A satellite-servicing laboratory rehearses the exchange of equipment modules on the ground. Its arm now ends at the elbow. It needs a motorised wrist with a detachable power wrench that undoes a module's retention bolt, carries the module away and brings it back. The operators sit at a remote desk and must see the approach. The bolt may turn only while the tool is seated and holds the module. Tools are changed without hands. If power fails, a held module must stay held, yet be releasable by hand.

**Given interfaces**
- Module: a 19 mm hexagon head, 458 mm behind the face, in a well 70 mm wide at the mouth and 40 mm beyond half its depth. The 14 mm face plate has two slots, 46 × 27 mm, centred 61 mm either side of the bolt.
- Elbow: a socket for an 80 mm square, 60 mm deep, with eight M6 and an 8 mm dowel.
- Other tools: driven by a 9 mm hexagon, 82 mm beside the tool axis.
- Hall: dry, 10 to 35 °C, with 24 V DC and 6 bar air.

The maker is a prototype shop that prints, welds, laser-cuts, bends, turns and mills. It buys castings, mouldings, gears, electronics, heat treatment and coatings.

| Target | Value |
|---|---|
| Volume | 1 a year |
| Bolt torque, both ways | 217 Nm peak; 90 Nm at 10 rpm |
| Payload, any attitude | 3 kg |
| Wrist travel | yaw and roll ±80°, pitch 90° |
| Wrist speed | 15°/s |
| Tool in its rack | 750 × 330 × 130 mm, 8 kg |
| Mass beyond the elbow | 40 kg |
| Drive for other tools | 3 Nm at 25 rpm |
| Emergency stop | IEC 60204-1, category 0 |
| Build cost, without cabinet | €60,000 |

The designer's answer:

### A bolt deep in a narrow well

The socket works 458 mm behind the module's face, where the well is 40 mm wide. A nutrunner for 217 Nm is 54 mm across, so it stays outside and drives the socket through a long shaft. The rack allows 750 mm of height. The socket's mouth stands 471 mm above the deck, the tool's front face, which leaves 279 mm for drive, latch gearing and gripping flange. They take 196 mm.

For the wrist, the load case is the arm held level. A 3 kg payload at the socket's mouth is 921 mm from the wrist centre: 3 × 9.81 × 0.921 = 27 Nm. Tool, gripper and camera bring this to about 65 Nm, an estimate until they are weighed.

### Choices weighed

| Question | Taken | Rejected, and why |
|---|---|---|
| Bolt reaction | Into the module's slots | Through the wrist: 217 Nm exceeds the 140 Nm peak allowed at its joints |
| Bolt drive | Electric nutrunner | Air impact wrench: hoses must be coupled at every tool change, and the long shaft soaks up part of each blow |
| Latch drive | One motor, cross shaft, two worms | A motor per latch: more cost, and the heads can fall out of step |
| Tool holder | Two jaws on a lead screw | Air-operated changer: an air line across three joints |
| Wrist gears | Strain wave sets | Planetary with 5 arcmin of play: 0.7 mm at the latches, most of the 1 mm that the slots' width leaves them |
| Pitch motor | Beside the gear, on a belt | In line, as on the other axes: it would reach about 190 mm from the wrist centre before any cover, instead of 125 mm with one |

### Carrying 217 Nm without loading the arm

The shaft is a Ø18 × Ø9 tube of hardened 420 stainless, in a ball bearing at the root and a bush at the nose's tip. At its 15 mm foot hexagon, taken as a 15 × 9 tube, shear is 217,000 × 7.5 / 4,326 = 376 MPa, against about 780 MPa at shear yield. A pressed collar retains it, so no groove crosses the torque path. The socket floats 8 mm on a spring, so the tool can seat before the hexagons line up.

The reaction leaves the nutrunner through two spring dowels 58 mm apart, 3.7 kN each of the 13 kN that they bear. Two 4 mm dowels 64 mm apart lead it into the cross block. If the screws there slip, each takes 3.4 kN, or 271 MPa, at which soft ISO 2338 pins can yield; hardened ones must replace them before release. It reaches the module through oblong collars in the slots: 217 / 0.122 = 1.8 kN each.

### Latches that hold without current

Each latch head enters its slot lengthwise and turns 90°. Ramps of 10° draw in a module that stands up to 2 mm short. Single-start worms of module 1.5 and 18 mm pitch diameter have a lead angle of 4.8°, below the friction angle of about 7°, so they lock. Two latches at 4 Nm ask 2 × 4 / (30 × 0.39) = 0.7 Nm; the motor gives 1 Nm. A hexagon on a 1.2 Nm torque limiter releases them by hand.

A spring-loaded pin reports the module seated, and a switch reports each latch shut. A small board enables the bolt drive's relay only when all three agree.

### Gripping and feeding the tool

The jaws' lips overlap the adapter's flange by 11 mm and pull it onto the seat. Two guide pins stand 4 mm off the middle, so the tool fits one way round. The M8 lead screw, at 3.2°, locks itself. A crank of 5 mm radius lifts a floating plug by 10 mm into the tool. The bolt drive peaks at 14 A, so each pole uses two 7.5 A contacts. A 4 Nm, 30 rpm spindle beside the gripper serves the other tools.

### Three wrist axes against 65 Nm

| Axis | Needed | Motor gives | Gear rating | Brake holds |
|---|---|---|---|---|
| Yaw | 65 Nm | 0.85 × 160 × 0.70 = 95 Nm | 87 Nm | 160 Nm |
| Pitch | 65 Nm | 0.32 × 3 × 160 × 0.70 × 0.95 = 102 Nm | 87 Nm | 154 Nm |
| Roll | under 10 Nm | 95 Nm | 87 Nm | 160 Nm |

Yaw and roll share one cartridge design, so its pieces are drawn once and made in pairs. Each runs on a crossed roller bearing; yaw adds a 70 mm bush near the fork. The pitch bearings stand 125 mm apart, so 65 Nm of yaw loads each with 520 N.

### Materials and processes for a single unit

One unit cannot repay a pattern or a mould, so the cost aim puts every structural piece on stock material.

| Pieces | Material | Process and what it asks |
|---|---|---|
| Tool housings, gripper body, fork, pitch plate | 6061-T6 | Milled; pocket corners sized for the cutter |
| Drum, wrist tube, nose, gear and motor housings | 6061-T6 | Turned; bores stepped from the ends |
| Adapter, seat, jaws, latch heads and bases | 7075-T6 | Milled or turned; adapter and latch pieces hard anodised |
| Trunnions, torque shaft | 7075-T6 | Turned |
| Long shaft, socket, square coupling | 420 stainless | Turned, hardened; the socket has relief behind its broached hexagons |
| Worms, stems, cross and rotor shafts | 303 stainless | Turned |
| Output hubs | 42CrMo4 | Turned |
| Latch wheels; crosshead | Phosphor bronze | Hobbed; milled |
| Flat covers, brackets | 5052-H32 | Laser cut, at most one bend |

Motors, strain wave sets, bearings, brakes, encoders, belt, switches, connectors, camera and lamp are bought, as are gear cutting, hardening and anodising.

### Cables and the stop

The cabinet plugs in under the forearm. Unspliced 9 mm cables run to the three drives and one of 14 mm to a terminal box on the gripper. Those that cross the joints hang in slack loops. The lead to the moving plug is three loose strands, which bend more easily than one sheathed cable. In the cabinet, the stop opens two contactors that feed motors and brake coils. The brakes then shut, and worms and lead screw stay locked.

### Building and servicing

Both cartridges are built first. Drum, tube, saddle and forearm follow, then fork, roll drive and pitch drive, then gripper, camera and lamp. In the tool, latches, cross shaft and bolt drive are fitted to the upper half, which is lowered into the lower housing. Shaft, nose, socket, side box and covers come last. The pitch belt is tensioned in motor slots under a cover held by three screws.

### Check against the brief

| Target | Verdict |
|---|---|
| Volume | Met: no piece needs a dedicated mould or pattern |
| 217 Nm peak | To be tested both ways; the cross slot at the shaft's tip needs its stress worked out, then a proof load |
| 90 Nm at 10 rpm | Met by the drive's rating: 108 Nm at 12 rpm |
| 3 kg payload | Calculated at 65 of 87 Nm; to be tested |
| Yaw ±80° | ±90° by design; the cable loops are to be tested, as yaw has no mechanical end stop; one must be added between wrist tube and torque shaft |
| Roll ±80°, pitch 90° | Missed in combination: see below |
| 15°/s | 20°/s by design; to be tested |
| Rack size | Met: 667 × 294 × 108 mm over screw heads |
| Tool 8 kg; all 40 kg | Estimates of about 7 kg with the socket, and 32 to 35 kg; to be weighed |
| Drive for other tools | Met by rating: 4 Nm at 30 rpm, on a 9 mm hexagon 82 mm beside the tool axis |
| Module's well and slots | Met nominally: nose screws 66.5 in 70 mm, socket 31 in 40 mm, latch heads 44 × 26 in 46 × 27 mm |
| Elbow socket | Square, eight M6 and dowel hole are drawn to size; the holes' positions must be asked of the buyer |
| Hall | All drives run on 24 V, without air; motor heat at 35 °C is to be measured |
| Tool change without hands | Jaws and plug are motorised; to be tried at the rack |
| View of the approach | Camera and lamp are fitted; what they show past the tool is to be worked out |
| Interlock, hand release | Provided; to be tested |
| Firm hold on the module | Missed with a plate a few tenths off 14 mm: see below |
| Category 0 stop | To be tested with the cabinet, which holds the contactors |
| €60,000 | Not costed, so a priced parts list is due before release; served by stock material, the shared cartridge and the single latch motor |

Putting the camera close to the tool costs wrist travel. Pitch beyond 45° needs at least 35° of roll, or the camera meets the pitch case. Below 5° of pitch, roll must stay at 5° or less, or lamp and camera can meet the wrist tube. Only the controller enforces this. Before release, camera and lamp must be mounted clear of case and tube at every pitch and roll, and the view past the tool and the load on the wrist checked.

The module's face rests on the latch bases' screw heads, 5.2 mm above the deck. With a 14 mm plate that leaves no nominal gap under the latch heads, so the fit must be proved on the first module. A plate a few tenths over size would stop the heads short of shut, and the interlock would then block the bolt. The heads must therefore be sprung onto the plate before release, with travel for its tolerance and enough force to keep a 3 kg module from rocking; the latch motor must be shown to turn them against that force. The model does not yet have any of the changes called for above: its camera and lamp can still meet the case and tube, its latch heads still have no springs, its yaw axis has no end stop, and its cross block dowels are still soft.

design.py (build123d, millimetres) builds the pieces and their assembly, and ends with product, the parts list, where each made piece names the folder of its shop programs. Its other words: bodies: what moves as one, the first standing still; joins: how the copies of a body hold; joints: a tree, each at 0 in the pose drawn; stops: copies that meet at the end of a range; loops: pins that close a linkage; couples: gears, screws, belts and cables; springs: their two ends; cables: drawn only; order: each copy with the way it comes from, and how far; show: about six seconds of the product at work; stands: false if it is held, hung or bolted down; mounted: what a wall, door or bench holds; along: threaded on before the wire is fixed; part_of: the larger machine; yearly: how many are made in a year; spec: the ratings, loads, sizes and flows of such a product; drives: what moves each axis; tools: tool points with their payload; unit: two parts of one bought reducer or screw; tolerances: datums, sizes and fits that matter, by piece. Part 1 of 4:

FILE: design.py
"""Lightweight held in the gripper on the wrist of a servicer arm."""

import math
from functools import cache

from build123d import *


UP, DOWN, LEFT, RIGHT, FRONT, BACK = (0, 0, 1), (0, 0, -1), (-1, 0, 0), (1, 0, 0), (0, -1, 0), (0, 1, 0)
CUT, ORIGIN = Mode.SUBTRACT, [(0, 0, 0)]


def ring(count, pitch_d, z=0, start=0, centre=(0, 0)):
    """Points evenly spaced on a circle about Z."""
    turns = [math.radians(start + 360 * k / count) for k in range(count)]
    return [(centre[0] + pitch_d / 2 * math.cos(t), centre[1] + pitch_d / 2 * math.sin(t), z) for t in turns]


def grid(xs, ys, zs):
    """Every combination of the given coordinates."""
    many = lambda v: v if isinstance(v, tuple) else (v,)
    return [(x, y, z) for x in many(xs) for y in many(ys) for z in many(zs)]


def both(half, middle=0):
    return (middle - half, middle + half)


def at(points, x=None, y=None, z=None):
    """The same points with one coordinate replaced."""
    return [tuple(old if new is None else new for old, new in zip(p, (x, y, z))) for p in points]


def about_y(points, y):
    """A pattern about Z, stood up about Y."""
    return [(p[0], y, p[1]) for p in points]


def about_x(points, x):
    """A pattern about Z, stood up about X."""
    return [(x, p[0], p[1]) for p in points]


# ---- Threads, standard parts and fits
PITCH = {2: 0.4, 2.5: 0.45, 3: 0.5, 4: 0.7, 5: 0.8, 6: 1, 8: 1.25}
CLEAR = {2: 2.4, 2.5: 2.9, 3: 3.4, 4: 4.5, 5: 5.5, 6: 6.6}
CAP_HEAD = {2: (3.8, 1.5), 2.5: (4.5, 2), 3: (5.5, 2.5), 4: (7, 3), 5: (8.5, 4), 6: (10, 5)}  # diameter, key
BUTTON_HEAD = {3: (5.7, 2), 4: (7.6, 2.5), 5: (9.5, 3)}
COUNTERBORE = {3: 6, 4: 8, 5: 9.5, 6: 11}
SUNK_HEAD = 2.24  # ISO 10642, times the thread
B6003, B6002, B6800, B6809, B686 = (17, 35, 10), (15, 32, 9), (10, 19, 5), (45, 58, 7), (6, 13, 5)  # bore, outside, width
THRUST, SEAL, END_WASHER = (8, 16, 5), (10, 16, 4), (4.3, 12, 1)  # thrust ball bearing, shaft seal and ISO 7093 washer, likewise
PANEL_THREAD = (16, 1.5)  # M16 x 1.5, of the drives' sockets
PLAY = 0.04  # comes off shafts and spigots that run or slip
TIGHT = 0.02  # comes off the holes that pins are pressed into
SLIP = 0.02  # is added to the holes that go over dowels: the stock oversize reamer
SNUG = 0.01  # is added to shafts under a bearing's inner ring
OVERSIZE = 0.04  # by which a bush, as sold, is larger than its seat
END_PLAY = 0.2  # at each thrust face of a plain bearing
LEAD_IN = 0.4

# ---- Tool: heights from the deck, the top of the cross block
BLOCK_X, BLOCK_Y, BLOCK_Z = 84, 21, -42
END_X, END_WALL = 114.5, 3
PAD_X, PAD_Y, PAD_R, BLEND_R = 26, 34, 6, 6.5
WING_X, SUMP_X, BODY_Y = 103, 69, 51
FOOT_TOP, FOOT_Z, WING_Z, SUMP_Z = -79, -83, -120, -167
WALL, FLOOR_Z, POCKET_R = 3, -163, 8.5
WEB_X, WEB_Y, RIB_T, RIB_TOE, TOE_R, COVE_R = 78, 17, 6, -69, 14, 5
WEB_FLOOR = -72
LABEL = (126, 71, -119.5)  # width, height, middle
FOOT_SCREWS = grid(both(95), (-39, 45), FOOT_TOP) + grid(both(28.5), (-43, 45), FOOT_TOP) + [(0, -45, FOOT_TOP)]
FOOT_DOWELS, FOOT_SLOT = grid(both(96), -27, FOOT_Z), 5  # the left one locates, the right one clocks in a slot of this length
BLOCK_SCREWS = grid(both(38), both(9), -52)
BLOCK_DOWELS = [(-17, -27, BLOCK_Z), (17, 27, BLOCK_Z)]
COVER_X, COVER_Y, COVER_Z = (-37, 21), (-50, -PAD_Y), (-69, -12)
COVER_SCREWS = grid((-31, 12), COVER_Y[0], -33)
COVER_LUG_X, COVER_LUG_Z, COVER_LUG_R = -35, -28, 3.2  # it carries the pad's face on under the left screw, so that the cover seats on one level
SPOUT_X, SPOUT_Y, SPOUT_Z = (-19, -9), (-46, -39.5), -77  # under the front cover; it hides the seat switch's lead
PIN_Y, PIN_D, PIN_TOP, PIN_TRAVEL = -42, 5, 11, 8
PIN_CLIP_Z, PIN_RIB_Z = -16, (-44, -40)
SEAT_SWITCH_SCREWS = grid((-20, -11), -37, -61)
BOX_X, BOX_Y, BOX_Z, BOX_T = 177.5, (-3, 54), (-120.5, -42.5), 2
FRAME_X, BOARD_X, BOARD, BOARD_AT = 111, 117, (38, 32, 1.6), (22, -62)
BOARD_SCREWS = grid(BOARD_X + BOARD[2], both(15, BOARD_AT[0]), BOARD_AT[1] + 4.5)
FRAME_SCREWS = [(FRAME_X, 7, -89), (FRAME_X, 7, -113), (FRAME_X, 46.5, -113.5)]
BOX_SCREWS_UNDER = grid(107, (17, 38), BOX_Z[0])
BOX_SCREWS_BEHIND = grid(107, BOX_Y[1], (-80, -55))
WIRE_WAY = (8, -101)  # y and z of the cable hole into the side box
SWITCH_WAYS = grid(both(92), 4, FOOT_Z) + [(-14, -42, FOOT_Z)]
FEED_AT, BOLT_WAY = (-82, -33), (26, -142)  # x and y of the feed's hole; y and z of the bolt drive's
LOOM_Z, LOOM_WAYS = FOOT_Z - 5, (BACK, RIGHT, LEFT, BACK)  # four clips on posts keep the leads off the latch wheels
LOOM_SCREWS = [(-90, -5, LOOM_Z), (-44, -36, LOOM_Z), (44, -36, LOOM_Z), (90, -5, LOOM_Z)]
SIDE_COVER_Y, SIDE_COVER_Z = 19, -98  # lower end
SIDE_COVER_SCREWS = grid(-END_X + 3, both(13), -60)

# ---- Bolt drive
NOSE_TOP, NOSE_ROOT_D, NOSE_TIP_D, NOSE_CONE_Z = 304, 48, 22.4, 48
NOSE_FLANGE_D, NOSE_FLANGE_T, NOSE_SEAT_D, NOSE_SEAT_Z = 68, 4, 40, -8
NOSE_SCREWS = ring(4, 58, NOSE_FLANGE_T, 45)
TIP_BUSH = (18, 20, 15)
SHAFT_D, SHAFT_FOOT, SHAFT_TOP, HEX_Z, HEX_AF = 18, -40, 388, 333, 16
SHAFT_BORE, FOOT_HEX = 9, 15
ROOT_BEARING_Z = NOSE_SEAT_Z - B6003[2]
SQUARE = 12.7  # half-inch drive square, ISO 1174
SOCKET_D, SOCKET_Z, SOCKET_TOP, SOCKET_WEB, BOLT_AF = 31, 366, 471, 425, 19  # upper end
FLOAT, FLOAT_PIN_Z = 8, 378
COUPLING_R, COUPLING_Z, SHAFT_COLLAR = 12, (-60, -24), (22, 5)  # the collar's diameter and width
DRIVE_PILOT_D, DRIVE_NOSE_Z, DRIVE_FLANGE = 44, -64, (26, 33, 5)  # the flange's half width, half depth and thickness
GEARHEAD_D, GEARHEAD_Z, BOLT_MOTOR_D, BOLT_MOTOR_Z, BOLT_LEAD_Z, BOLT_LEAD_TURN = 54, -150, 44, -192, -156, 150
DRIVE_SCREWS = grid(both(20), both(27), FOOT_Z - DRIVE_FLANGE[2])
DRIVE_DOWELS = grid(0, both(29), FOOT_Z)  # spring dowels: they give way to the pilot and take the drive's reaction, 3.7 kN each at 217 Nm of the 13 kN that they bear
ADAPTER_X, NECK_Y, FLANGE_Y, FLANGE_Z, SEAT_Z = 38, 33, 45, -179, -196
ADAPTER_SCREWS = grid(both(22), both(26), FLOOR_Z)
ADAPTER_DOWELS = [(-30, -12, SUMP_Z), (30, 12, SUMP_Z)]
GUIDE_PINS = grid(both(29), 4, SEAT_Z)  # both behind the middle, so that the tool seats one way round only

# ---- Latches
LATCH_X, HEAD_D, HEAD_W, HEAD_Z, HEAD_TOP = 61, 44, 26, 19, 37
RAMP, RAMP_ANGLE, RAMP_X = 2, 10, 9.5  # under each leading flank of a head: its lift, slope and inner end
LATCH_PLATE, COLLAR_TOP, LATCH_SCREW = (46, 42, 3), 17, (18, 16)
STOP_Z, END_SCREW_Y = -22, 14
LATCH_SWITCH_Z, LOBE_W = -12, 8
LATCH_SCREWS = [(x + u, v, LATCH_PLATE[2]) for x in both(LATCH_X) for u in both(LATCH_SCREW[0]) for v in both(LATCH_SCREW[1])]
STEM_D, STEM_BUSH, VANE_POCKET_D = 10, (10, 14, 12, 18, 2), 26  # bore, outside, length, flange, its thickness
HEAD_PIN_Z, WHEEL_PIN_Z = 25, -89
LATCH_MODULE, LATCH_TEETH, LATCH_WORM_D, LATCH_FACE = 1.5, 30, 18, 10
CROSS_Y, CROSS_Z = (LATCH_MODULE * LATCH_TEETH + LATCH_WORM_D) / 2, -98
CROSS_D, CROSS_X, CROSS_HEX, LUG_X, CROSS_BUSH = 8, 92, 7, (74, 84), (8, 12, 12, 16, 2)
WORM_PIN_X = 15  # inward from the middle of the worm
WORM_HUB_D, WORM_HALF, WORM_BEVEL = 14, 10, 3.5  # the thread's ends are bevelled down to the hub, so that they run out blunt
LIMITER_D, LIMITER_X, LIMITER_WEB = 16, (-113.5, -85.5), 3  # hand release
LATCH_MOTOR_SCREWS = about_x(ring(4, 26, start=45, centre=(CROSS_Y, CROSS_Z)), WING_X + 3.5)

# ---- Gripper
JAW_X, JAW_Y, JAW_T, JAW_TOP, JAW_Z, LIP_Y = 44, 58, 10, -174, -238, 34
WINDOW_X, WINDOW_Z = 31, -211
JAW_LUG_X, PIVOT_Y, PIVOT_Z, PIVOT_D, JAW_OPEN = (15, 23), 51, -257, 6, 12
GRIP_X, GRIP_Y, GRIP_TOP, GRIP_SLOT_X, GRIP_FLOOR = 34, 38, -205, 23.5, -274
BASE_Z, BASE_TOP, GRIP_FOOT_TOP = -328, -316, -308
DRIVE_PIN_Y, JAW_MOTOR_Z = 20, -279
RIDGE_Y, RIDGE_Z, THRUST_Z = 19, -265, -273.5  # the ridge that houses the lead screw's thrust bearing
GRIP_STROKE = round((PIVOT_Y - DRIVE_PIN_Y) * math.tan(math.radians(JAW_OPEN)), 1)
SEAT_SCREWS = grid(both(28.5), both(28), SEAT_Z - 5.5)
SEAT_DOWELS = grid(both(28.5), -14, GRIP_TOP)
GRIP_SCREWS = grid(both(41.5), both(28), GRIP_FOOT_TOP)
GRIP_DOWELS = grid(both(41.5), 0, BASE_TOP)
JAW_MOTOR_SCREWS = ring(4, 26, RIDGE_Z - 4, 45)
JUNCTION_X, JUNCTION_Y, JUNCTION_Z, JUNCTION_PLUG = 32, GRIP_Y + 28, -289, (30, 38)  # terminal box, and its large plug's diameter and length
JUNCTION_SCREWS, JAW_LEAD_Z = grid(both(26), GRIP_Y, JUNCTION_Z), -298
JUNCTION_PORTS = {"tool": (-1, 58, -280, 13), "crank": (-1, 45, -280, 9), "video": (-1, 45, -298, 11), "camera": (-1, 58, -298, 11),
                  "take-off": (1, 45, -280, 10), "lamp": (1, 58, -298, 10)}  # side, y, z and diameter of each small plug

# ---- Power take-off
PTO_X, PTO_HALF, PTO_TOP, PTO_Z, PTO_LUG_Z, PTO_TIP = 82, 26, -226, -296, (-254, -228), -189
PTO_RING_D, PTO_RING_T, PTO_MOTOR_Z, PTO_SET_Z = 50, 4, -262, -246
PTO_SCREWS = grid(GRIP_SLOT_X, both(14), -235)
PTO_VENT, PTO_LUG_SCREWS = (94, -PTO_HALF - 1, -282), [(52, 2 - PTO_HALF, -237), (52, -19, PTO_LUG_Z[1])]
PTO_RING_SCREWS = ring(4, 41, PTO_TOP + PTO_RING_T, 45, (PTO_X, 0))
PTO_MOTOR_SCREWS = ring(4, 22, PTO_MOTOR_Z + 6, 45, (PTO_X, 0))

# ---- Connector positioner
POS_Y, POS_X, CRANK_AT, CRANK_R, DIAMOND = (-46, -4), (-62, -50), (-90, -266), 5, 50
POS_PLATE_T, GUIDE_X, GUIDE_Z, CARRIER_X, CARRIER_TOP = 6, -80, (-228, -193), (-102, -81), -176
PLUG_AT, PLUG_PITCH, BRACKET_T = (-91.5, -25), 33.3, 3  # D-sub 15, IEC 60807-3
PLUG_PLATE, PLUG_PINS = 1.2, [(-7.5, -9, 0), (7.5, 9, 0)]  # the guide plates of plug and socket, and the plug's pointed pins
CARRIER_T, RODS = 6, grid(-72, both(13, PLUG_AT[1]), CARRIER_TOP)
PLUG_SCREWS = grid(PLUG_AT[0], both(PLUG_PITCH / 2, PLUG_AT[1]), CARRIER_TOP)
BRACKET_SCREWS = grid(-SUMP_X - BRACKET_T, both(11, PLUG_AT[1]), -146)
GUIDE_SCREWS = grid(POS_X[1], PLUG_AT[1], (-223, -213))
POS_SCREWS = grid(POS_X[0], (-27, -12), -288)
# Dowels at every joint between the tool's guide pins and the D-sub keep it within 0.4 of its place, and the plug floats 0.8
BRACKET_DOWELS = grid(-SUMP_X - BRACKET_T, PLUG_AT[1], (-153, -142))  # drilled and reamed through bracket and housing together
GUIDE_DOWELS = grid(POS_X[0], both(7, PLUG_AT[1]), -218)
POS_DOWELS = grid(-GRIP_X, -19.5, (-297, -273))
LEAD_CLIP_AT, LEAD_CLIP_LEAN, TOOL_LEAD_D = (-114, POS_Y[0] + POS_PLATE_T, -265), 25, 8
POS_MOTOR_SCREWS = about_y(ring(4, 33, centre=CRANK_AT), POS_Y[0] - 2)

# ---- Camera and lamp
CAMERA_X, CAMERA_Y, CAMERA_Z, CAMERA_EDGE = (-128, 84), (-188, -96), (-390, -320), 15
CAMERA_SEAMS = (-341, -347, -353)
LENS_AT, LENS_D, LENS_TOP = (0, -140), 70, -281
CAMERA_SHEET, CAMERA_BRACKET_X = 4, (-122, 40)
CAMERA_SCREWS = grid((-100, 20), CAMERA_Y[1] + CAMERA_SHEET, (-366, -346))
CAMERA_BRACKET_SCREWS = grid((-30, 0, 30), -56, BASE_TOP + CAMERA_SHEET)
LAMP_Y, LAMP_LEAN, LAMP_SHEET, LAMP_BEND_X, LAMP_OUT = -164, 13.5, 3, 98, 31
LAMP_BRACKET_SCREWS = grid((42, 70), LAMP_Y, CAMERA_Z[0] - LAMP_SHEET)
HOLDER_SCREWS = grid(0, both(11), -LAMP_SHEET)

# ---- Drive cartridge of yaw and roll: heights from the output face
ROLLER = (25, 80, 12)
OUTPUT_HOLES = ring(8, 38)
OUTPUT_DOWELS, OUTPUT_SCREWS = OUTPUT_HOLES[::4], [p for k, p in enumerate(OUTPUT_HOLES) if k % 4]
STRAIN_WAVE_RATIO, HUB_Z, SPLINE_D, SPLINE_Z, CUP_D, CUP_ROOM_D = 160, -28, 85, (-62, -52), 62.4, 66  # strain wave set, size 25
FLEX_BORE, FLEX_BOSS, SPLINE_PCD, WAVE_Z = 20, (40, 6.5), 75, (SPLINE_Z[0] + 1, SPLINE_Z[1] + 3)
ROLLER_SCREWS, FLEX_SCREWS = ring(6, 67, -5), ring(8, 30, HUB_Z - FLEX_BOSS[1], 22.5)
GEAR_D, GEAR_FLANGE_D, GEAR_FLANGE_Z = 88, 104, (-65, -48)
MOTOR_CASE_D, MOTOR_FLANGE_Z, FRONT_BEARING_Z, STATOR_D, STATOR_Z = 67, -70, -72, 50, (-107, -74)
BELL_Z, BELL_PILOT_D, BELL_PILOT_Z, BRAKE_D, BRAKE_Z, BRAKE_GAP = (-117, -112), 54, -108, 39, -137, 0.2
SPLINE_SCREWS, BELL_SCREWS = ring(16, SPLINE_PCD, MOTOR_FLANGE_Z, 11.25), ring(4, 61, BELL_Z[0] - 3)
GEAR_SCREWS, ENCODER_SCREWS = ring(6, 96), ring(2, 30, BRAKE_Z - 2)
ENCODER_DISC_Z, LEAD_WAY = (BRAKE_Z - 9, BRAKE_Z - 2), (16, 16)
ROTOR_D, ROTOR_FLAT, ROTOR_PLAY, CLAMP_GAP = 8, 3.5, 0.05, 0.3  # the shaft's ends stop short by the gap, so that their screws clamp the hubs

# ---- Wrist: x along the drum, y along the pitch axis, from the wrist's centre
WRIST_Z, WRIST_TURN = -450, -15.5
ROLL_FLAT, ROLL_END, ROLL_LID = 46, -52, 5
FORK_Y, FORK_R, FORK_ROOT, FORK_ROOT_HALF, CROTCH_X = (48, 66), 43, 140, (36, 30), 112
CROTCH_HALF = 33  # so wide that the heads of the fork's screws seat on the flat, clear of its fillets
TRUNNION_END, TRUNNION_TIP = 68, 71
FORK_PCD, ARM_PCD = 59, 71
FORK_SCREWS, FORK_DOWELS = ring(4, FORK_PCD, start=45), ring(2, FORK_PCD)
TRUNNION_SCREWS, TRUNNION_DOWELS, ARM_SCREWS = at(FLEX_SCREWS, z=0), ring(2, 39), ring(4, ARM_PCD, start=45)
CASE_LOBES = [(0, 0, 50), (-100, 20, 12), (-117, -55, 37), (52, -78, 14), (52, -30, 14)]  # x along the case's lower edge, y, radius
CASE_Z, CASE_WALL, CASE_TILT = (72, 125), 3, 31
CASE_PLUGS = [((CASE_LOBES[-1][0] + CASE_LOBES[-1][2], -54, 95), RIGHT), ((-94, CASE_LOBES[2][1] - CASE_LOBES[2][2], 104), FRONT)]  # where they sit and face
CASE_SCREWS = [(-41, -54, CASE_Z[1]), (39, -76, CASE_Z[1]), (-60, 15, CASE_Z[1])]

# ---- Pitch drive: a third strain wave set on the near trunnion, turned through a toothed belt; heights along the pitch axis
PITCH_SET_Z = TRUNNION_END + HUB_Z
PITCH_SPLINE_Z, PITCH_WAVE_Z = ([PITCH_SET_Z - z for z in span[::-1]] for span in (SPLINE_Z, WAVE_Z))
PITCH_RING_D, PITCH_RING_TOP, PITCH_CAP_T, PITCH_CAP_TOP = 92, 105, 4, 112
PITCH_SCREWS, PITCH_DOWELS = at(SPLINE_SCREWS, z=PITCH_SPLINE_Z[1] + PITCH_CAP_T), ring(2, SPLINE_PCD)
BELT_PITCH, BELT_LENGTH, BELT_W, BELT_LINE, PULLEY_TEETH = 3, 345, 6, 0.38, (60, 20)  # HTD 345-3M-6; its cords lie 0.38 above the pulleys
PULLEY_R = [teeth * BELT_PITCH / (2 * math.pi) for teeth in PULLEY_TEETH]
PULLEY_Z, PULLEY_WEB, PULLEY_SET_Z = (112.5, 120.5), 116, 108
BELT_FREE = BELT_LENGTH - math.pi * sum(PULLEY_R)
BELT_SPAN = (BELT_FREE + math.sqrt(BELT_FREE ** 2 - 8 * (PULLEY_R[0] - PULLEY_R[1]) ** 2)) / 4
SERVO, SERVO_LENGTH, SERVO_PILOT_D, SERVO_Z, SERVO_TURN, SERVO_ROOF, BELT_TAKE_UP = 40, 106, 30, 95, 208, 5, 2
SERVO_SCREWS, SERVO_PLUG = ring(4, 46, start=45), (20, 32)

# ---- Yaw and forearm
TUBE_D, TUBE_X, COLLAR_D, COLLAR_X, YAW_X = 88, 141, 116, 265, 270
YAW_BUSH = (70, 75, 20)
DRUM_D, DRUM_X, DRUM_END, DRUM_BORE, DRUM_FLAT, DRUM_LID = 142, 293, 444, 118, 66, 5
DRUM_LID_SCREWS = ring(6, 129)
BANDS, CLIP_X, CLIP_TURNS, HARNESS_D = (312, 419), (219, 283), (62, 45), 7
SEAM_X, SEAM, TUBE_VENT = (275, 301), 0.6, (80, 256)  # a bevelled step on the collar and one on the drum, their height; the vent's turn and x
INDEX_X, INDEX_TURN = 205, -45
INDEX_R, FORK_CLIP_AT, BUNDLE_D = 34, (86, FORK_Y[1], -6), 24
BUNDLE_AT, BUNDLE_SEAT_D, YAW_PLUG_X = (104, -31), 32, 398  # y and z of the bundle's way out of the saddle
BUNDLE_SQUEEZE = 1  # the saddle's hole is so much smaller than the rubber bush, and grips it
SADDLE_X, SADDLE_Y, SADDLE_Z, SADDLE_FLOOR = (305, 424), (38, 142), 66, 80
SADDLE_SCREWS = grid((338, 398), SADDLE_FLOOR, both(18))
SADDLE_DOWELS = grid((332, 380), SADDLE_FLOOR, 0)
GUSSET_T, GUSSET = 5, [(313, 32), (424, 32), (416, 55), (365, 134), (333, 130), (318, 64)]
GUSSET_SCREWS = grid((329, 408), 46, SADDLE_Z + GUSSET_T)
END_BLOCK_X, END_BLOCK_Y, END_BLOCK_Z = (295, 420), (SADDLE_Y[1], 228), 60
BEAM_X, BEAM, BEAM_WALL, BEAM_Y = 368, 80, 6, (168, 580)  # its last 60 mm go into the elbow's square socket
END_BLOCK_SCREWS = grid(both(40, BEAM_X), BEAM_Y[0], both(51))
BEAM_SCREWS = grid(both(22, BEAM_X), 206, END_BLOCK_Z - 6)
LID_X, LID_T = 396, 1.5  # the sheet that covers them
LID_SCREWS = at([(388, 152, 0), (388, 186, 0), (318, 158, 0), (350, 221, 0)], z=END_BLOCK_Z + LID_T)
EARTH_SCREWS = [(320, 116, SADDLE_Z), (321, 103, SADDLE_Z), (316, 75, SADDLE_Z)]
TIE_MOUNTS, TIE_FLAT = [(312, 211), (370, 181)], (-60, 32.5, 14)  # two on that sheet; the turn, radius and lower end of the stepped cover's flat for the third
STEP_COVER_AT, ROUND_COVER_AT = (106, 22), (185, 0)
STEP_COVER_SCREWS, ROUND_COVER_SCREWS = ring(3, 57, 37, 60), ring(3, 64, 12, 60)
BEAM_CLIP_AT, INDEX_WAY = (BEAM_X - 8, 320), (BEAM_X, 484)
INLET_Y, INLET_CUT, INLET_DEPTH = 440, (35, 108), 18  # panel cut-out of a size 24B connector, and how far its inserts reach in
DECK = -WRIST_Z - min(x * math.sin(math.radians(CASE_TILT)) + y * math.cos(math.radians(CASE_TILT)) - r for x, y, r in CASE_LOBES)


# ---- Features
def section(points):
    """Half a turned section from (radius, height) corners; a third number breaks that corner: a chamfer, or a radius if negative."""
    with BuildSketch(Plane.XZ) as half:
        corners = [p[:2] for p in points]
        area = sum(a[0] * b[1] - b[0] * a[1] for a, b in zip(corners, corners[1:] + corners[:1]))
        Polygon(*(corners if area > 0 else corners[::-1]), align=None)
        for r, z, size in (p for p in points if len(p) > 2):
            corner = half.vertices().sort_by_distance((r, z, 0))[0]
            chamfer(corner, size) if size > 0 else fillet(corner, -size)
    return half.sketch


def turn(points, mode=Mode.ADD):
    revolve(section(points), Axis.Z, mode=mode)


def slab(sketch, axis, span, mode=Mode.ADD):
    """Extrudes a sketch along an axis. Its coordinates are y z for "X", x z for "Y" and x y for "Z"."""
    low, high = sorted(span)
    plane = {"X": Plane.YZ.offset(low), "Y": Plane.XZ.offset(-high), "Z": Plane.XY.offset(low)}[axis]
    extrude(plane * sketch, high - low, dir=plane.z_dir, mode=mode)


def panel(u, v, r=0):
    """A rectangle between two pairs of coordinates."""
    with BuildSketch() as s:
        with Locations((sum(u) / 2, sum(v) / 2)):
            size = abs(u[1] - u[0]), abs(v[1] - v[0])
            RectangleRounded(*size, r) if r else Rectangle(*size)
    return s.sketch


def outline(points):
    """A polygon; a third number rounds that corner."""
    return Plane.XZ.to_local_coords(section([(*p[:2], -p[2]) if len(p) > 2 else p for p in points]))


def belt(lobes):
    """The outline round circles (x, y, radius) that are listed anticlockwise."""
    lines = []
    for (x0, y0, r0), (x1, y1, r1) in zip(lobes, lobes[1:] + lobes[:1]):
        t = math.atan2(y1 - y0, x1 - x0) - math.acos((r0 - r1) / math.hypot(x1 - x0, y1 - y0))
        lines.append([Vector(x + r * math.cos(t), y + r * math.sin(t)) for x, y, r in ((x0, y0, r0), (x1, y1, r1))])
    with BuildSketch() as s:
        with BuildLine():
            for (a, b), (c, _) in zip(lines, lines[1:] + lines[:1]):
                Line(a, b)
                TangentArc(b, c, tangent=b - a)
        make_face()
    return s.sketch


def block(x, y, z, r=0, axis="Z", mode=Mode.ADD):
    """A box between pairs of coordinates, with its edges along the axis rounded."""
    across, span = {"X": ((y, z), x), "Y": ((x, z), y), "Z": ((x, y), z)}[axis]
    slab(panel(*across, r), axis, span, mode)


def post(d, spots, way, length, mode=Mode.ADD):
    with Locations(*[Plane(p, z_dir=way) for p in spots]):
        Cylinder(d / 2, length, align=(Align.CENTER, Align.CENTER, Align.MIN), mode=mode)


def flats(count, across, span, reach, rotation=0):
    """Mills a square or hexagon on a shaft along Z."""
    with BuildSketch() as waste:
        Circle(reach)
        RegularPolygon(across / 2, count, major_radius=False, rotation=rotation, mode=CUT)
    slab(waste.sketch, "Z", span, CUT)


def broached(count, across, span, rotation=0):
    """A square or hexagonal hole along Z."""
    with BuildSketch() as s:
        RegularPolygon(across / 2, count, major_radius=False, rotation=rotation)
    slab(s.sketch, "Z", span, CUT)


def hole(kind, d, spots, way, depth, blind=False, counterbore=None, sink=None, pitch=None):
    """Holes from the spots along the way: "drill", "ream", "bore" or "tap". Under a blind thread or reamed hole the drill goes on."""
    r = d / 2
    if counterbore:
        wall = [(counterbore[0] / 2, 0), (counterbore[0] / 2, counterbore[1]), (r, counterbore[1])]
    elif sink or kind in ("ream", "bore"):
        mouth = sink / 2 if sink else r + LEAD_IN * (1 if d > 4 else 0.5)
        wall = [(mouth, 0), (r, mouth - r)]
    else:
        wall = [(r, 0)]
    wall.append((r, depth))
    if blind and kind in ("tap", "ream"):
        core, more = (d - pitch, 2.5 * pitch) if kind == "tap" else (round(d - 0.2, 1), 1)
        wall += [(core / 2, depth), (core / 2, depth + more)]
    cutter = Solid.revolve(Face(Wire.make_polygon([(0, 0, 0), *[(x, 0, z) for x, z in wall], (0, 0, wall[-1][1])])), 360, Axis.Z)
    add([Plane(p, z_dir=way) * cutter for p in spots], mode=CUT)


def tapped(m, spots, way, depth, blind=True, pitch=None):
    hole("tap", m, spots, way, depth, blind, pitch=pitch or PITCH[m])


def passed(m, spots, way, depth, sunk=0):
    """Clearance holes for screws, counterbored by sunk."""
    hole("drill", CLEAR[m], spots, way, depth, counterbore=(COUNTERBORE[m], sunk) if sunk else None)


def worm_thread(module, pitch_d, half):
    """Cuts a right-hand single-start worm along Z, with the middle of a thread on +X at z = 0."""
    lead, slope = math.pi * module, math.tan(math.radians(20))
    flank = [(pitch_d / 2 + h * module, lead / 4 + 0.05 + h * module * slope) for h in (-1.25, 1.2)]
    groove = Face(Wire.make_polygon([(r, 0, w) for r, w in flank] + [(r, 0, -w) for r, w in flank[::-1]]))
    one_turn = Solid.sweep(groove, Wire([Edge.make_helix(lead, lead, pitch_d / 2)]), is_frenet=True)
    turns = math.ceil(half / lead + 0.5)
    for k in range(-turns - 1, turns):
        add(Pos(0, 0, (k + 0.5) * lead) * one_turn, mode=CUT)


def lead_angle(module, pitch_d):
    return math.degrees(math.atan(module / pitch_d))


BACKLASH = 0.15


def wheel_teeth(module, teeth, worm_d, span):
    """Cuts right-hand involute teeth that match a worm, with a tooth on +X in the middle of the face."""
    radius, angle = module * teeth / 2, math.radians(20)
    base, root, middle = radius * math.cos(angle), radius - 1.25 * module, sum(span) / 2
    involute = lambda r: math.tan(math.acos(min(base / r, 1))) - math.acos(min(base / r, 1))
    half_gap = lambda r: (math.pi * module / 2 + BACKLASH) / (2 * radius) - involute(radius) + involute(r)
    start = max(base, root)
    radii = [start + (radius + 1.2 * module - start) * (k / 5) ** 1.5 for k in range(6)]

    def gap(z):
        twist = math.pi / teeth + (z - middle) * module / worm_d / radius
        point = lambda r, side: Vector(r * math.cos(twist + side * half_gap(r)), r * math.sin(twist + side * half_gap(r)), z)
        edges = [Edge.make_spline([point(r, side) for r in radii]) for side in (-1, 1)]
        edges += [Edge.make_line(point(r, -1), point(r, 1)) for r in (root, radii[-1])]
        edges += [Edge.make_line(point(root, side), point(start, side)) for side in (-1, 1) if start > root]
        return Wire(edges)

    cutter = Solid.make_loft([gap(span[0] - 0.2), gap(span[1] + 0.2)], ruled=True)
    add([Rot(0, 0, 360 * k / teeth) * cutter for k in range(teeth)], mode=CUT)


# ---- The tool's housings
def tub_pocket(half_x, thick):
    """The inside of the lower housing: it leaves the screw bosses and one thicker stretch of wall."""
    with BuildSketch() as s:
        Rectangle(2 * (half_x - WALL), 2 * (BODY_Y - WALL))
        add(thick, mode=CUT)
        for x, y, _ in FOOT_SCREWS + FOOT_DOWELS:
            root = Vector(2 * x, y) if abs(x) > SUMP_X else Vector(x, 2 * y)
            add(belt([(x, y, 4.5), (root.X, root.Y, 4.5)]), mode=CUT)
        offset(amount=-POCKET_R)
        offset(amount=POCKET_R)
    return s.sketch


def make_lower_housing():
    with BuildPart() as part:
        block(both(WING_X), both(BODY_Y), (WING_Z, FOOT_Z))
        block(both(SUMP_X), both(BODY_Y), (SUMP_Z, WING_Z))
        slab(tub_pocket(WING_X, panel((WING_X - 7, WING_X), (-4, BODY_Y))), "Z", (WING_Z + WALL, FOOT_Z), CUT)
        slab(tub_pocket(SUMP_X, panel((-SUMP_X, 7 - SUMP_X), (-BODY_Y, -6))), "Z", (FLOOR_Z, FOOT_Z), CUT)
        tapped(4, at(FOOT_SCREWS, z=FOOT_Z), DOWN, 10)
        hole("ream", 4 - TIGHT, FOOT_DOWELS, DOWN, 6.5, blind=True)
        passed(6, at(ADAPTER_SCREWS, z=SUMP_Z), UP, FLOOR_Z - SUMP_Z)
        hole("ream", 6 - TIGHT, ADAPTER_DOWELS, UP, FLOOR_Z - SUMP_Z)
        post(BOLT_MOTOR_D + 3, [(0, 0, SUMP_Z)], UP, FLOOR_Z - SUMP_Z, CUT)
        hole("drill", 9, [(*FEED_AT, WING_Z)], UP, WALL)
        hole("drill", 9, [(-SUMP_X, *BOLT_WAY)], RIGHT, WALL)
        hole("drill", 16, [(WING_X, CROSS_Y, CROSS_Z)], LEFT, 19)  # latch motor's coupling
        hole("drill", LIMITER_D + 1.5, [(-WING_X, CROSS_Y, CROSS_Z)], RIGHT, 19)
        hole("drill", 12, [(WING_X, *WIRE_WAY)], LEFT, 9)
        tapped(4, at(FRAME_SCREWS[:2], x=WING_X), LEFT, 7, blind=False)
        tapped(4, at(FRAME_SCREWS[2:], x=WING_X), LEFT, 9.5)
        tapped(4, at(BRACKET_SCREWS, x=-SUMP_X), RIGHT, 9, blind=False)
        hole("ream", 3 - TIGHT, at(BRACKET_DOWELS, x=-SUMP_X), RIGHT, 7)
    return part.part


def with_pad(half_x, half_y, end=()):
    """A bar along X with the rounded pad round the bolt axis; end: further corners of its first quarter."""
    quarter = [*(end or [(half_x, half_y)]), (PAD_X, half_y, BLEND_R), (PAD_X, PAD_Y, PAD_R)]
    half = quarter + [(-x, *rest) for x, *rest in quarter[::-1]]
    return outline(half + [(x, -y, *rest) for x, y, *rest in half[::-1]])


def make_middle_housing():
    rib_x = WEB_X + RIB_T
    with BuildPart() as part:
        block(both(rib_x), both(BODY_Y), (FOOT_Z, BLOCK_Z))
        with BuildPart(mode=CUT) as recesses:
            block(both(WEB_X), both(BODY_Y + 20), (FOOT_TOP, 0))
            slab(with_pad(rib_x, WEB_Y, [(rib_x, BODY_Y + 30), (WEB_X - 0.01, BODY_Y + 30), (WEB_X - 0.01, WEB_Y, BLEND_R)]), "Z", (FOOT_TOP, 0), CUT)
            fillet([e for e in recesses.edges().group_by(Axis.Z)[0] if abs(e.center().Y) < BODY_Y + 19], COVE_R)
        for side in (-1, 1):
            slope = [(side * BLOCK_Y, BLOCK_Z), (side * BODY_Y, RIB_TOE, TOE_R), (side * BODY_Y, FOOT_TOP), (side * 60, FOOT_TOP), (side * 60, BLOCK_Z)]
            for end in (-1, 1):
                slab(outline(slope), "X", (end * (WEB_X - COVE_R - 1), end * rib_x), CUT)
        block(both(WING_X), both(BODY_Y), (FOOT_Z, FOOT_TOP))
        for side in (-1, 1):
            block((side * LUG_X[0], side * LUG_X[1]), both(9.5, CROSS_Y), (CROSS_Z - 9.5, FOOT_Z))
            block((side * 45, side * 79), both(WEB_Y - WALL), (WEB_FLOOR, BLOCK_Z), BLEND_R, mode=CUT)
        post(9, LOOM_SCREWS, UP, FOOT_Z - LOOM_Z)
        hole("bore", DRIVE_PILOT_D, [(0, 0, FOOT_Z)], UP, 27, blind=True)
        post(38, [(0, 0, BLOCK_Z)], DOWN, 15, CUT)
        hole("ream", STEM_BUSH[1], grid(both(LATCH_X), 0, FOOT_Z), UP, WEB_FLOOR - FOOT_Z)
        for side, way in ((-1, RIGHT), (1, LEFT)):
            hole("ream", CROSS_BUSH[1], [(side * LUG_X[1], CROSS_Y, CROSS_Z)], way, LUG_X[1] - LUG_X[0])
        passed(4, FOOT_SCREWS, DOWN, FOOT_TOP - FOOT_Z)
        hole("ream", 4 + SLIP, FOOT_DOWELS[:1], UP, FOOT_TOP - FOOT_Z)
        with BuildSketch(mode=Mode.PRIVATE) as slot:
            with Locations(FOOT_DOWELS[1][:2]):
                SlotOverall(FOOT_SLOT, 4 + PLAY)
        slab(slot.sketch, "Z", (FOOT_Z, FOOT_TOP), CUT)
        passed(5, at(BLOCK_SCREWS, z=FOOT_Z), UP, BLOCK_Z - FOOT_Z, BLOCK_SCREWS[0][2] - FOOT_Z)
        hole("ream", 4 - TIGHT, BLOCK_DOWELS, DOWN, 6, blind=True)
        hole("drill", 5, SWITCH_WAYS, UP, FOOT_TOP - FOOT_Z)
        tapped(3, at(SIDE_COVER_SCREWS, x=-BLOCK_X), RIGHT, 8.5, blind=False)
        hole("drill", 3, grid((-66, 52, 68), -WEB_Y, -52), BACK, WALL)  # vents
        tapped(5, at(DRIVE_SCREWS, z=FOOT_Z), UP, 12.5)
        hole("ream", 6, DRIVE_DOWELS, UP, 7.5, blind=True)
        tapped(4, LOOM_SCREWS, UP, 5.7)
    return part.part


def make_cross_block():
    with BuildPart() as part:
        slab(with_pad(BLOCK_X, BLOCK_Y), "Z", (BLOCK_Z, 0))
        slab(outline([(0, 0), (-LATCH_X, 0), (-LATCH_X, -BLOCK_Y), (COVER_LUG_X, -BLOCK_Y, COVER_LUG_R), (COVER_LUG_X, -PAD_Y, 1), (0, -PAD_Y)]), "Z", (BLOCK_Z, COVER_LUG_Z))
        post(44, [(0, 0, BLOCK_Z)], UP, 21, CUT)
        block(both(27), both(BLOCK_Y - 4), (BLOCK_Z, BLOCK_Z + 21), BLEND_R, mode=CUT)
        post(31, [(0, 0, 0)], DOWN, 22, CUT)
        for side in (-1, 1):
            block((side * 45, side * 81), both(BLOCK_Y - WALL), (BLOCK_Z, STOP_Z - 8), BLEND_R, mode=CUT)
        post(VANE_POCKET_D - 1, grid(both(LATCH_X), 0, 0), DOWN, -BLOCK_Z, CUT)
        hole("bore", NOSE_SEAT_D, [(0, 0, 0)], DOWN, -NOSE_SEAT_Z, blind=True)
        hole("bore", B6003[1], [(0, 0, NOSE_SEAT_Z)], DOWN, B6003[2], blind=True)
        hole("bore", VANE_POCKET_D, grid(both(LATCH_X), 0, 0), DOWN, 7, blind=True)
        tapped(5, at(NOSE_SCREWS, z=0), DOWN, 10)
        tapped(4, at(LATCH_SCREWS, z=0), DOWN, 9)
        tapped(5, at(BLOCK_SCREWS, z=BLOCK_Z), UP, 12)
        hole("ream", 4 + SLIP, BLOCK_DOWELS, UP, 6.5, blind=True)
        tapped(5, grid(both(LATCH_X), -BLOCK_Y, STOP_Z), BACK, 9.5, blind=False)
        tapped(4, at(COVER_SCREWS, y=-PAD_Y), BACK, 10.5)
        for side, way in ((-1, RIGHT), (1, LEFT)):
            tapped(8, [(side * BLOCK_X, 0, LATCH_SWITCH_Z)], way, 12, blind=False, pitch=1)
            tapped(4, grid(side * BLOCK_X, both(END_SCREW_Y), BLOCK_Z / 2), way, 11)
    return part.part


def make_end_piece():
    length = END_X - BLOCK_X
    with BuildPart() as part:
        block((0, length), both(BLOCK_Y), both(BLOCK_Z / 2))
        with BuildSketch(mode=Mode.PRIVATE) as pocket:
            Rectangle(2 * (BLOCK_Y - END_WALL), -BLOCK_Z - 2 * END_WALL)
            with Locations(*grid(both(END_SCREW_Y + 4), 0, 0)):
                SlotOverall(16, 8, mode=CUT)
            offset(amount=-4.2)
            offset(amount=4.2)
        slab(pocket.sketch, "X", (0, length - END_WALL), CUT)
        passed(4, grid(length, both(END_SCREW_Y), 0), LEFT, length)
        hole("drill", 6, [(15, 0, BLOCK_Z / 2)], UP, END_WALL)  # switch lead
    return part.part


def make_side_cover():
    """It closes the left side, over the latch switch's lead."""
    with BuildPart() as part:
        block((-END_X, -BLOCK_X), both(SIDE_COVER_Y), (FOOT_TOP, BLOCK_Z))
        block((-END_X, -WING_X - 0.2), both(SIDE_COVER_Y), (SIDE_COVER_Z, FOOT_TOP))
        block((END_WALL - END_X, -BLOCK_X), both(8.5), (SIDE_COVER_Z, BLOCK_Z), mode=CUT)
        passed(3, at(SIDE_COVER_SCREWS, x=-END_X), RIGHT, END_X - BLOCK_X, 3)
    return part.part


def make_front_cover():
    with BuildPart() as part:
        block(COVER_X, COVER_Y, COVER_Z, 2.5, "Y")
        block(SPOUT_X, SPOUT_Y, (SPOUT_Z, COVER_Z[0]))
        fillet([e for e in part.edges().filter_by(Axis.Y) if abs(e.center().Z - COVER_Z[0]) < 0.01 and SPOUT_X[0] - 1 < e.center().X < SPOUT_X[1] + 1], 2.7)
        block((-24, 7), (COVER_Y[0] + 2.5, COVER_Y[1]), (PIN_RIB_Z[1], PIN_CLIP_Z), 2.7, "Y", CUT)
        block((-25, 17), (PIN_Y - 1, COVER_Y[1]), (COVER_Z[0] + WALL, PIN_RIB_Z[0]), 2.7, "Y", CUT)
        block((-5, 17), (COVER_Y[0] + 2.5, COVER_Y[1]), (COVER_Z[0] + WALL, PIN_RIB_Z[0]), 2.7, "Y", CUT)
        block((-17, -11), (PIN_Y - 1, COVER_Y[1]), (SPOUT_Z, COVER_Z[0] + WALL + 1), mode=CUT)  # switch lead
        hole("ream", PIN_D, [(0, PIN_Y, COVER_Z[1])], DOWN, COVER_Z[1] - PIN_RIB_Z[0])
        passed(4, COVER_SCREWS, BACK, COVER_Y[1] - COVER_Y[0])
        tapped(2.5, at(SEAT_SWITCH_SCREWS, y=PIN_Y - 1), FRONT, 4.8)
    return part.part


def make_contact_pin():
    r, foot = (PIN_D - PLAY) / 2, COVER_Z[0] + WALL + PIN_TRAVEL
    with BuildPart() as part:
        turn([(0, foot), (r, foot, 0.5), (r, PIN_CLIP_Z - 0.75), (2, PIN_CLIP_Z - 0.75), (2, PIN_CLIP_Z), (r, PIN_CLIP_Z), (r, PIN_TOP, -1.2), (0, PIN_TOP)])
    return part.part


def coil(outer, wire, length):
    with BuildPart() as part:
        turn([(outer / 2 - wire, 0), (outer / 2, 0), (outer / 2, length), (outer / 2 - wire, length)])
    return part.part


PIN_SPRING = (7, 0.6, PIN_CLIP_Z - 0.7 - PIN_RIB_Z[1])  # outside, wire, fitted length
SOCKET_SPRING = (15.6, 1.5, SOCKET_WEB - SHAFT_TOP)


def make_pin_spring():
    return coil(*PIN_SPRING)


def make_socket_spring():
    return coil(*SOCKET_SPRING)


def make_label_plate():
    with BuildPart() as part:
        block(both(LABEL[0] / 2), both(LABEL[1] / 2), (0, 0.5), 1)
    return part.part


def make_side_frame():
    inset = BOX_T + 0.1
    with BuildPart() as part:
        block((WING_X, FRAME_X), (BOX_Y[0] + inset, BOX_Y[1] - inset), (BOX_Z[0] + inset, BOX_Z[1] - inset), POCKET_R, "X")
        post(6.5, at(BOARD_SCREWS, x=FRAME_X), RIGHT, BOARD_X - FRAME_X)
        block((WING_X + 2.5, FRAME_X), both(10, BOARD_AT[0]), (-77, -49), 4.2, "X", CUT)
        hole("ream", 16, [(FRAME_X, CROSS_Y, CROSS_Z)], LEFT, FRAME_X - WING_X)
        hole("drill", 12, [(FRAME_X, *WIRE_WAY)], LEFT, FRAME_X - WING_X)
        passed(4, FRAME_SCREWS, LEFT, FRAME_X - WING_X)
        passed(3, at(LATCH_MOTOR_SCREWS, x=WING_X), RIGHT, FRAME_X - WING_X, LATCH_MOTOR_SCREWS[0][0] - WING_X)
        tapped(3, at(BOARD_SCREWS, x=BOARD_X), LEFT, 7.5)
        tapped(3, at(BOX_SCREWS_UNDER, z=BOX_Z[0] + inset), UP, 5.5)
        tapped(3, at(BOX_SCREWS_BEHIND, y=BOX_Y[1] - inset), FRONT, 5.5)
    return part.part


def make_side_box():
    t = BOX_T
    with BuildPart() as part:
        block((WING_X, BOX_X), BOX_Y, BOX_Z, 2, "X")
        block((WING_X, BOX_X - WALL), (BOX_Y[0] + t, BOX_Y[1] - t), (BOX_Z[0] + t, BOX_Z[1] - t), POCKET_R, "X", CUT)
        passed(3, BOX_SCREWS_UNDER, UP, t + 0.5)
        passed(3, BOX_SCREWS_BEHIND, FRONT, t + 0.5)
    return part.part


def make_interlock_board():
    with BuildPart() as part:
        block(both(BOARD[0] / 2), both(BOARD[1] / 2), (0, BOARD[2]))
        hole("drill", 3.2, [(y - BOARD_AT[0], z - BOARD_AT[1], 0) for _, y, z in BOARD_SCREWS], UP, BOARD[2])
    return part.part


SOCKET_BRACKET = (-105, -138, 22, (20, 27))  # its end in x, its top, half its width, the cut-out for the D-sub


def make_connector_bracket():
    t, (end, top, half, window) = BRACKET_T, SOCKET_BRACKET
    with BuildPart() as part:
        slab(outline([(end, SUMP_Z), (-SUMP_X, SUMP_Z, 2 * t), (-SUMP_X, top), (-SUMP_X - t, top), (-SUMP_X - t, SUMP_Z + t, t), (end, SUMP_Z + t)]), "Y", both(half, PLUG_AT[1]))
        block(both(window[0] / 2, PLUG_AT[0]), both(window[1] / 2, PLUG_AT[1]), (SUMP_Z, SUMP_Z + t), 2, mode=CUT)
        passed(4, BRACKET_SCREWS, RIGHT, t)
        hole("ream", 3 + SLIP, BRACKET_DOWELS, RIGHT, t)
        tapped(3, at(PLUG_SCREWS, z=SUMP_Z + t), DOWN, t, blind=False)
    return part.part


def make_adapter():
    with BuildPart() as part:
        block(both(ADAPTER_X), both(FLANGE_Y), (SEAT_Z, FLANGE_Z), 5)
        block(both(ADAPTER_X), both(NECK_Y), (FLANGE_Z, SUMP_Z), 5)
        block(both(13), both(NECK_Y - 4), (SEAT_Z, SUMP_Z), 8.5, mode=CUT)
        post(BOLT_MOTOR_D + 3, [(0, 0, SEAT_Z)], UP, SUMP_Z - SEAT_Z, CUT)
        block(both(13), both(FLANGE_Y - 4), (SEAT_Z, FLANGE_Z - 4), 8.5, mode=CUT)
        tapped(6, at(ADAPTER_SCREWS, z=SUMP_Z), DOWN, 14)
        hole("ream", 6 + SLIP, ADAPTER_DOWELS, DOWN, 8.5, blind=True)
        hole("ream", 8.1, GUIDE_PINS, UP, 11, blind=True)
    return part.part


# ---- Bolt drive
def make_square_coupling():
    """A square for the drive's spindle below, a hexagon for the long shaft above.."""
    (low, high), square, hexagon, middle = COUPLING_Z, SQUARE + 0.2, FOOT_HEX + 0.2, SHAFT_FOOT - 1
    with BuildPart() as part:
        turn([(square / 2 + 0.1, low, 0.5), (COUPLING_R, low, 1), (COUPLING_R, high, 1), (hexagon / 2 + 0.1, high, 0.5), (hexagon / 2 + 0.1, middle), (square / 2 + 0.1, middle)])
        broached(4, square, (low, middle), 45)
        broached(6, hexagon, (middle, high), 30)
    return part.part


def make_long_shaft():
    r, seat = (SHAFT_D - PLAY) / 2, (B6003[0] + SNUG) / 2
    with BuildPart() as part:
        turn([(SHAFT_BORE / 2, SHAFT_FOOT), (seat, SHAFT_FOOT, 1), (seat, NOSE_SEAT_Z), (r, NOSE_SEAT_Z), (r, SHAFT_TOP, 1), (SHAFT_BORE / 2, SHAFT_TOP)])
        flats(6, FOOT_HEX, (SHAFT_FOOT, COUPLING_Z[1] + END_PLAY), SHAFT_D, 30)
        flats(6, HEX_AF, (HEX_Z, SHAFT_TOP), SHAFT_D, 30)
        with BuildSketch(mode=Mode.PRIVATE) as slot:
            with Locations((0, FLOAT_PIN_Z - FLOAT / 2)):
                SlotOverall(FLOAT + 4.1, 4.7, rotation=90)  # so wide that the hexagon bears before the pin does
        slab(slot.sketch, "X", both(SHAFT_D), CUT)
    return part.part


def make_shaft_collar():
    """Pressed on under the root bearing, so that the shaft carries its torque past no groove.."""
    bore, (d, width) = (B6003[0] - TIGHT) / 2, SHAFT_COLLAR
    with BuildPart() as part:
        turn([(bore, 0), (d / 2, 0, 0.3), (d / 2, width, 0.3), (bore, width, LEAD_IN)])
    return part.part


def make_nose():
    """It seats on its flange alone; the spigot stops short of its bore's floor and of the root bearing, which it keeps in."""
    spigot, foot, bush = (NOSE_SEAT_D - PLAY) / 2, NOSE_SEAT_Z + END_PLAY, NOSE_TOP - TIP_BUSH[2]
    with BuildPart() as part:
        turn([(16, foot), (spigot, foot, 0.8), (spigot, 0), (NOSE_FLANGE_D / 2, 0, 0.3), (NOSE_FLANGE_D / 2, NOSE_FLANGE_T, 0.5),
              (NOSE_ROOT_D / 2, NOSE_FLANGE_T), (NOSE_ROOT_D / 2, NOSE_CONE_Z), (NOSE_TIP_D / 2, NOSE_TOP), (TIP_BUSH[1] / 2, NOSE_TOP, 0.3),
              (TIP_BUSH[1] / 2, bush), (9.5, bush), (9.5, 236), (12.5, 236), (12.5, 166), (16, 166)])
        passed(5, at(NOSE_SCREWS, z=0), UP, NOSE_FLANGE_T)
    return part.part

def make_socket():
    lower, upper = HEX_AF + 0.2, BOLT_AF + 0.2
    with BuildPart() as part:
        turn([(lower / 2 + 0.1, SOCKET_Z, 0.5), (SOCKET_D / 2, SOCKET_Z, 0.5), (SOCKET_D / 2, SOCKET_TOP, 1), (upper / 2 + 0.1, SOCKET_TOP, 2),
              (upper / 2 + 0.1, SOCKET_WEB + 4), (3, SOCKET_WEB + 4), (3, SOCKET_WEB), (lower / 2 + 0.1, SOCKET_WEB)])
        broached(6, lower, (SOCKET_Z, SHAFT_TOP + FLOAT + 1), 30)
        broached(6, upper, (SOCKET_TOP - 24, SOCKET_TOP), 30)
        hole("drill", 4, [(SOCKET_D / 2, 0, FLOAT_PIN_Z)], LEFT, SOCKET_D)
    return part.part


# ---- Latches
def make_latch_base():
    length, width, t = LATCH_PLATE
    with BuildPart() as part:
        block(both(length / 2), both(width / 2), (0, t), 3)
        with BuildSketch(Plane.XY.offset(t)):
            SlotOverall(36, HEAD_W)
        extrude(amount=COLLAR_TOP - t)
        post(VANE_POCKET_D - PLAY, [(0, 0, 0)], DOWN, 5)
        hole("ream", STEM_BUSH[1], [(0, 0, COLLAR_TOP)], DOWN, COLLAR_TOP + 5)
        passed(4, grid(both(LATCH_SCREW[0]), both(LATCH_SCREW[1]), t), DOWN, t)
    return part.part


def make_latch_head():
    """As it turns, its two ramps draw in a module that stands up to 2 mm short."""
    r, low, run = HEAD_D / 2, HEAD_Z + END_PLAY, RAMP / math.tan(math.radians(RAMP_ANGLE))
    with BuildPart() as part:
        turn([(STEM_D / 2, low, LEAD_IN), (r, low, 1.5), (r, HEAD_TOP - 8, -5), (8, HEAD_TOP, -12), (0, HEAD_TOP), (0, HEAD_TOP - 4.5), (STEM_D / 2, HEAD_TOP - 4.5)])
        for side in (-1, 1):
            block(both(HEAD_D), (side * HEAD_W / 2, side * HEAD_D), (HEAD_Z, HEAD_TOP), mode=CUT)
            slab(outline([(side * (HEAD_W / 2 - run), low), (side * HEAD_W / 2, low), (side * HEAD_W / 2, low + RAMP)]), "X", (side * RAMP_X, side * HEAD_D), CUT)
        hole("ream", 3, [(0, HEAD_W / 2, HEAD_PIN_Z)], FRONT, HEAD_W)
    return part.part


def make_latch_stem():
    r, foot, top = (STEM_D - PLAY) / 2, CROSS_Z - LATCH_FACE / 2, HEAD_TOP - 6
    with BuildPart() as part:
        turn([(0, foot), (r, foot, 0.8), (r, top, 0.8), (0, top)])
        hole("ream", 3 - TIGHT, grid(0, STEM_D / 2, (HEAD_PIN_Z, STOP_Z, WHEEL_PIN_Z)), FRONT, STEM_D)
    return part.part


def make_latch_vane():
    """Its notch meets the stop screw at both ends of the quarter turn. Above it, a lobe faces the switch on either side only when the latch is shut.."""
    top = LATCH_SWITCH_Z + 5 - STOP_Z
    with BuildPart() as part:
        turn([(STEM_D / 2, -4, LEAD_IN), (12, -4), (12, top), (STEM_D / 2, top)])
        with BuildSketch(mode=Mode.PRIVATE) as waste:
            Rectangle(40, 40)
            Circle(7, mode=CUT)
            Rectangle(LOBE_W, 40, mode=CUT)
            fillet(waste.vertices().sort_by_distance((0, 0, 0))[:4], 2.2)
        slab(waste.sketch, "Z", (4, top), CUT)
        with BuildSketch(mode=Mode.PRIVATE) as notch:
            add(panel((-20, 2.55), (-20, 2.55)))
            Circle(7.5, mode=CUT)
            fillet(notch.vertices().sort_by_distance((0, 0, 0))[:2], 1.6)
        slab(notch.sketch, "Z", both(4), CUT)
        hole("ream", 3, [(0, 12, 0)], FRONT, 20)
    return part.part


def make_latch_wheel():
    tip, face, hub = LATCH_MODULE * (LATCH_TEETH / 2 + 1), LATCH_FACE / 2, FOOT_Z - STEM_BUSH[4] - END_PLAY - CROSS_Z
    with BuildPart() as part:
        turn([(STEM_D / 2, 2), (18, 2), (18, -face), (tip, -face), (tip, face), (9, face), (9, hub, 0.5), (STEM_D / 2, hub, LEAD_IN)])
        wheel_teeth(LATCH_MODULE, LATCH_TEETH, LATCH_WORM_D, both(face))
        hole("ream", 3, [(0, 9, WHEEL_PIN_Z - CROSS_Z)], FRONT, 18)
    return part.part


def make_latch_worm():
    tip, hub, crest, end = LATCH_WORM_D / 2 + LATCH_MODULE, WORM_HUB_D / 2, WORM_HALF - WORM_BEVEL, LUG_X[0] - CROSS_BUSH[4] - END_PLAY - LATCH_X
    with BuildPart() as part:
        turn([(CROSS_D / 2, -19, LEAD_IN), (hub, -19, 0.5), (hub, -WORM_HALF), (tip, -crest), (tip, crest), (hub, WORM_HALF), (hub, end), (CROSS_D / 2, end)])
        worm_thread(LATCH_MODULE, LATCH_WORM_D, WORM_HALF)
        hole("ream", 3, [(hub, 0, -WORM_PIN_X)], LEFT, WORM_HUB_D)
    return part.part


def make_cross_shaft():
    r = (CROSS_D - PLAY) / 2
    with BuildPart() as part:
        turn([(0, -CROSS_X), (r, -CROSS_X, 0.5), (r, CROSS_X, 0.5), (0, CROSS_X)])
        for side in (-1, 1):
            flats(6, CROSS_HEX, (side * (LUG_X[1] + 1), side * CROSS_X), CROSS_D, 30)
        hole("ream", 3 - TIGHT, grid(CROSS_D / 2, 0, both(LATCH_X - WORM_PIN_X)), LEFT, CROSS_D)
        tapped(3, [(0, 0, -CROSS_X)], UP, 8.5)
    return part.part


COUPLING_SET_X = 100


def make_motor_coupling():
    low, high, across = LUG_X[1] + 1.5, FRAME_X - 3, CROSS_HEX + 0.2
    with BuildPart() as part:
        turn([(across / 2 + 0.1, low, 0.6), (6.5, low, 0.5), (6.5, high, 0.5), (3, high, LEAD_IN), (3, low + 10), (across / 2 + 0.1, low + 10)])
        broached(6, across, (low, low + 7.5), 30)
        tapped(3, [(6.5, 0, COUPLING_SET_X)], LEFT, 4.5, blind=False)
    return part.part


# ---- Gripper
def make_gripper_base():
    with BuildPart() as part:
        block(both(50), (-66, 44), (BASE_Z, BASE_TOP), 14)
        hole("bore", ROLLER[0], [(0, 0, BASE_Z)], UP, 4, blind=True)
        passed(5, at(OUTPUT_SCREWS, z=BASE_TOP), DOWN, BASE_TOP - BASE_Z, 5.5)
        hole("ream", 5 + SLIP, at(OUTPUT_DOWELS, z=BASE_TOP), DOWN, BASE_TOP - BASE_Z)
        tapped(5, at(GRIP_SCREWS + CAMERA_BRACKET_SCREWS, z=BASE_TOP), DOWN, BASE_TOP - BASE_Z, blind=False)
        hole("ream", 4 - TIGHT, GRIP_DOWELS, DOWN, 6, blind=True)
    return part.part


def make_gripper_body():
    with BuildPart() as part:
        block(both(GRIP_X), both(GRIP_Y), (BASE_TOP, GRIP_TOP))
        slab(belt([(-PIVOT_Y, PIVOT_Z, 8), (PIVOT_Y, PIVOT_Z, 8)]), "X", both(GRIP_X))
        block(both(48), both(GRIP_Y), (BASE_TOP, GRIP_FOOT_TOP), 5)
        block(both(GRIP_SLOT_X), both(PIVOT_Y + 10), (RIDGE_Z, GRIP_TOP), mode=CUT)
        for side in (-1, 1):
            block(both(GRIP_SLOT_X), (side * RIDGE_Y, side * 2 * PIVOT_Y), (GRIP_FLOOR, RIDGE_Z), 10.5, mode=CUT)
        post(40, [(0, 0, BASE_TOP)], UP, JAW_MOTOR_Z - BASE_TOP, CUT)
        hole("bore", THRUST[1], [(0, 0, JAW_MOTOR_Z)], UP, THRUST_Z + THRUST[2] - JAW_MOTOR_Z, blind=True)
        hole("drill", 9, [(0, 0, RIDGE_Z)], DOWN, RIDGE_Z - THRUST_Z - THRUST[2])
        passed(3, at(JAW_MOTOR_SCREWS, z=JAW_MOTOR_Z), UP, RIDGE_Z - JAW_MOTOR_Z)
        hole("drill", COUNTERBORE[3], at(JAW_MOTOR_SCREWS, z=RIDGE_Z), DOWN, RIDGE_Z - JAW_MOTOR_SCREWS[0][2], blind=True)
        passed(5, at(GRIP_SCREWS, z=BASE_TOP), UP, GRIP_FOOT_TOP - BASE_TOP)
        hole("ream", 4 + SLIP, GRIP_DOWELS, UP, GRIP_FOOT_TOP - BASE_TOP)
        tapped(5, at(SEAT_SCREWS, z=GRIP_TOP), DOWN, 11)
        hole("ream", 4 - TIGHT, SEAT_DOWELS, DOWN, 6.5, blind=True)
        hole("ream", PIVOT_D - TIGHT, grid(GRIP_X, both(PIVOT_Y), PIVOT_Z), LEFT, 2 * GRIP_X)
        passed(5, at(PTO_SCREWS, x=GRIP_X), LEFT, GRIP_X - GRIP_SLOT_X)
        hole("drill", 9.5, at(PTO_SCREWS, x=-GRIP_X), RIGHT, GRIP_X - GRIP_SLOT_X)  # for the driver
        tapped(5, at(POS_SCREWS, x=-GRIP_X), RIGHT, 9)
        hole("ream", 4 - TIGHT, POS_DOWELS, RIGHT, 6.5, blind=True)
        hole("drill", 8, [(0, GRIP_Y, JAW_LEAD_Z)], FRONT, 20)  # motor lead
        tapped(3, JUNCTION_SCREWS, FRONT, 8.5)
    return part.part
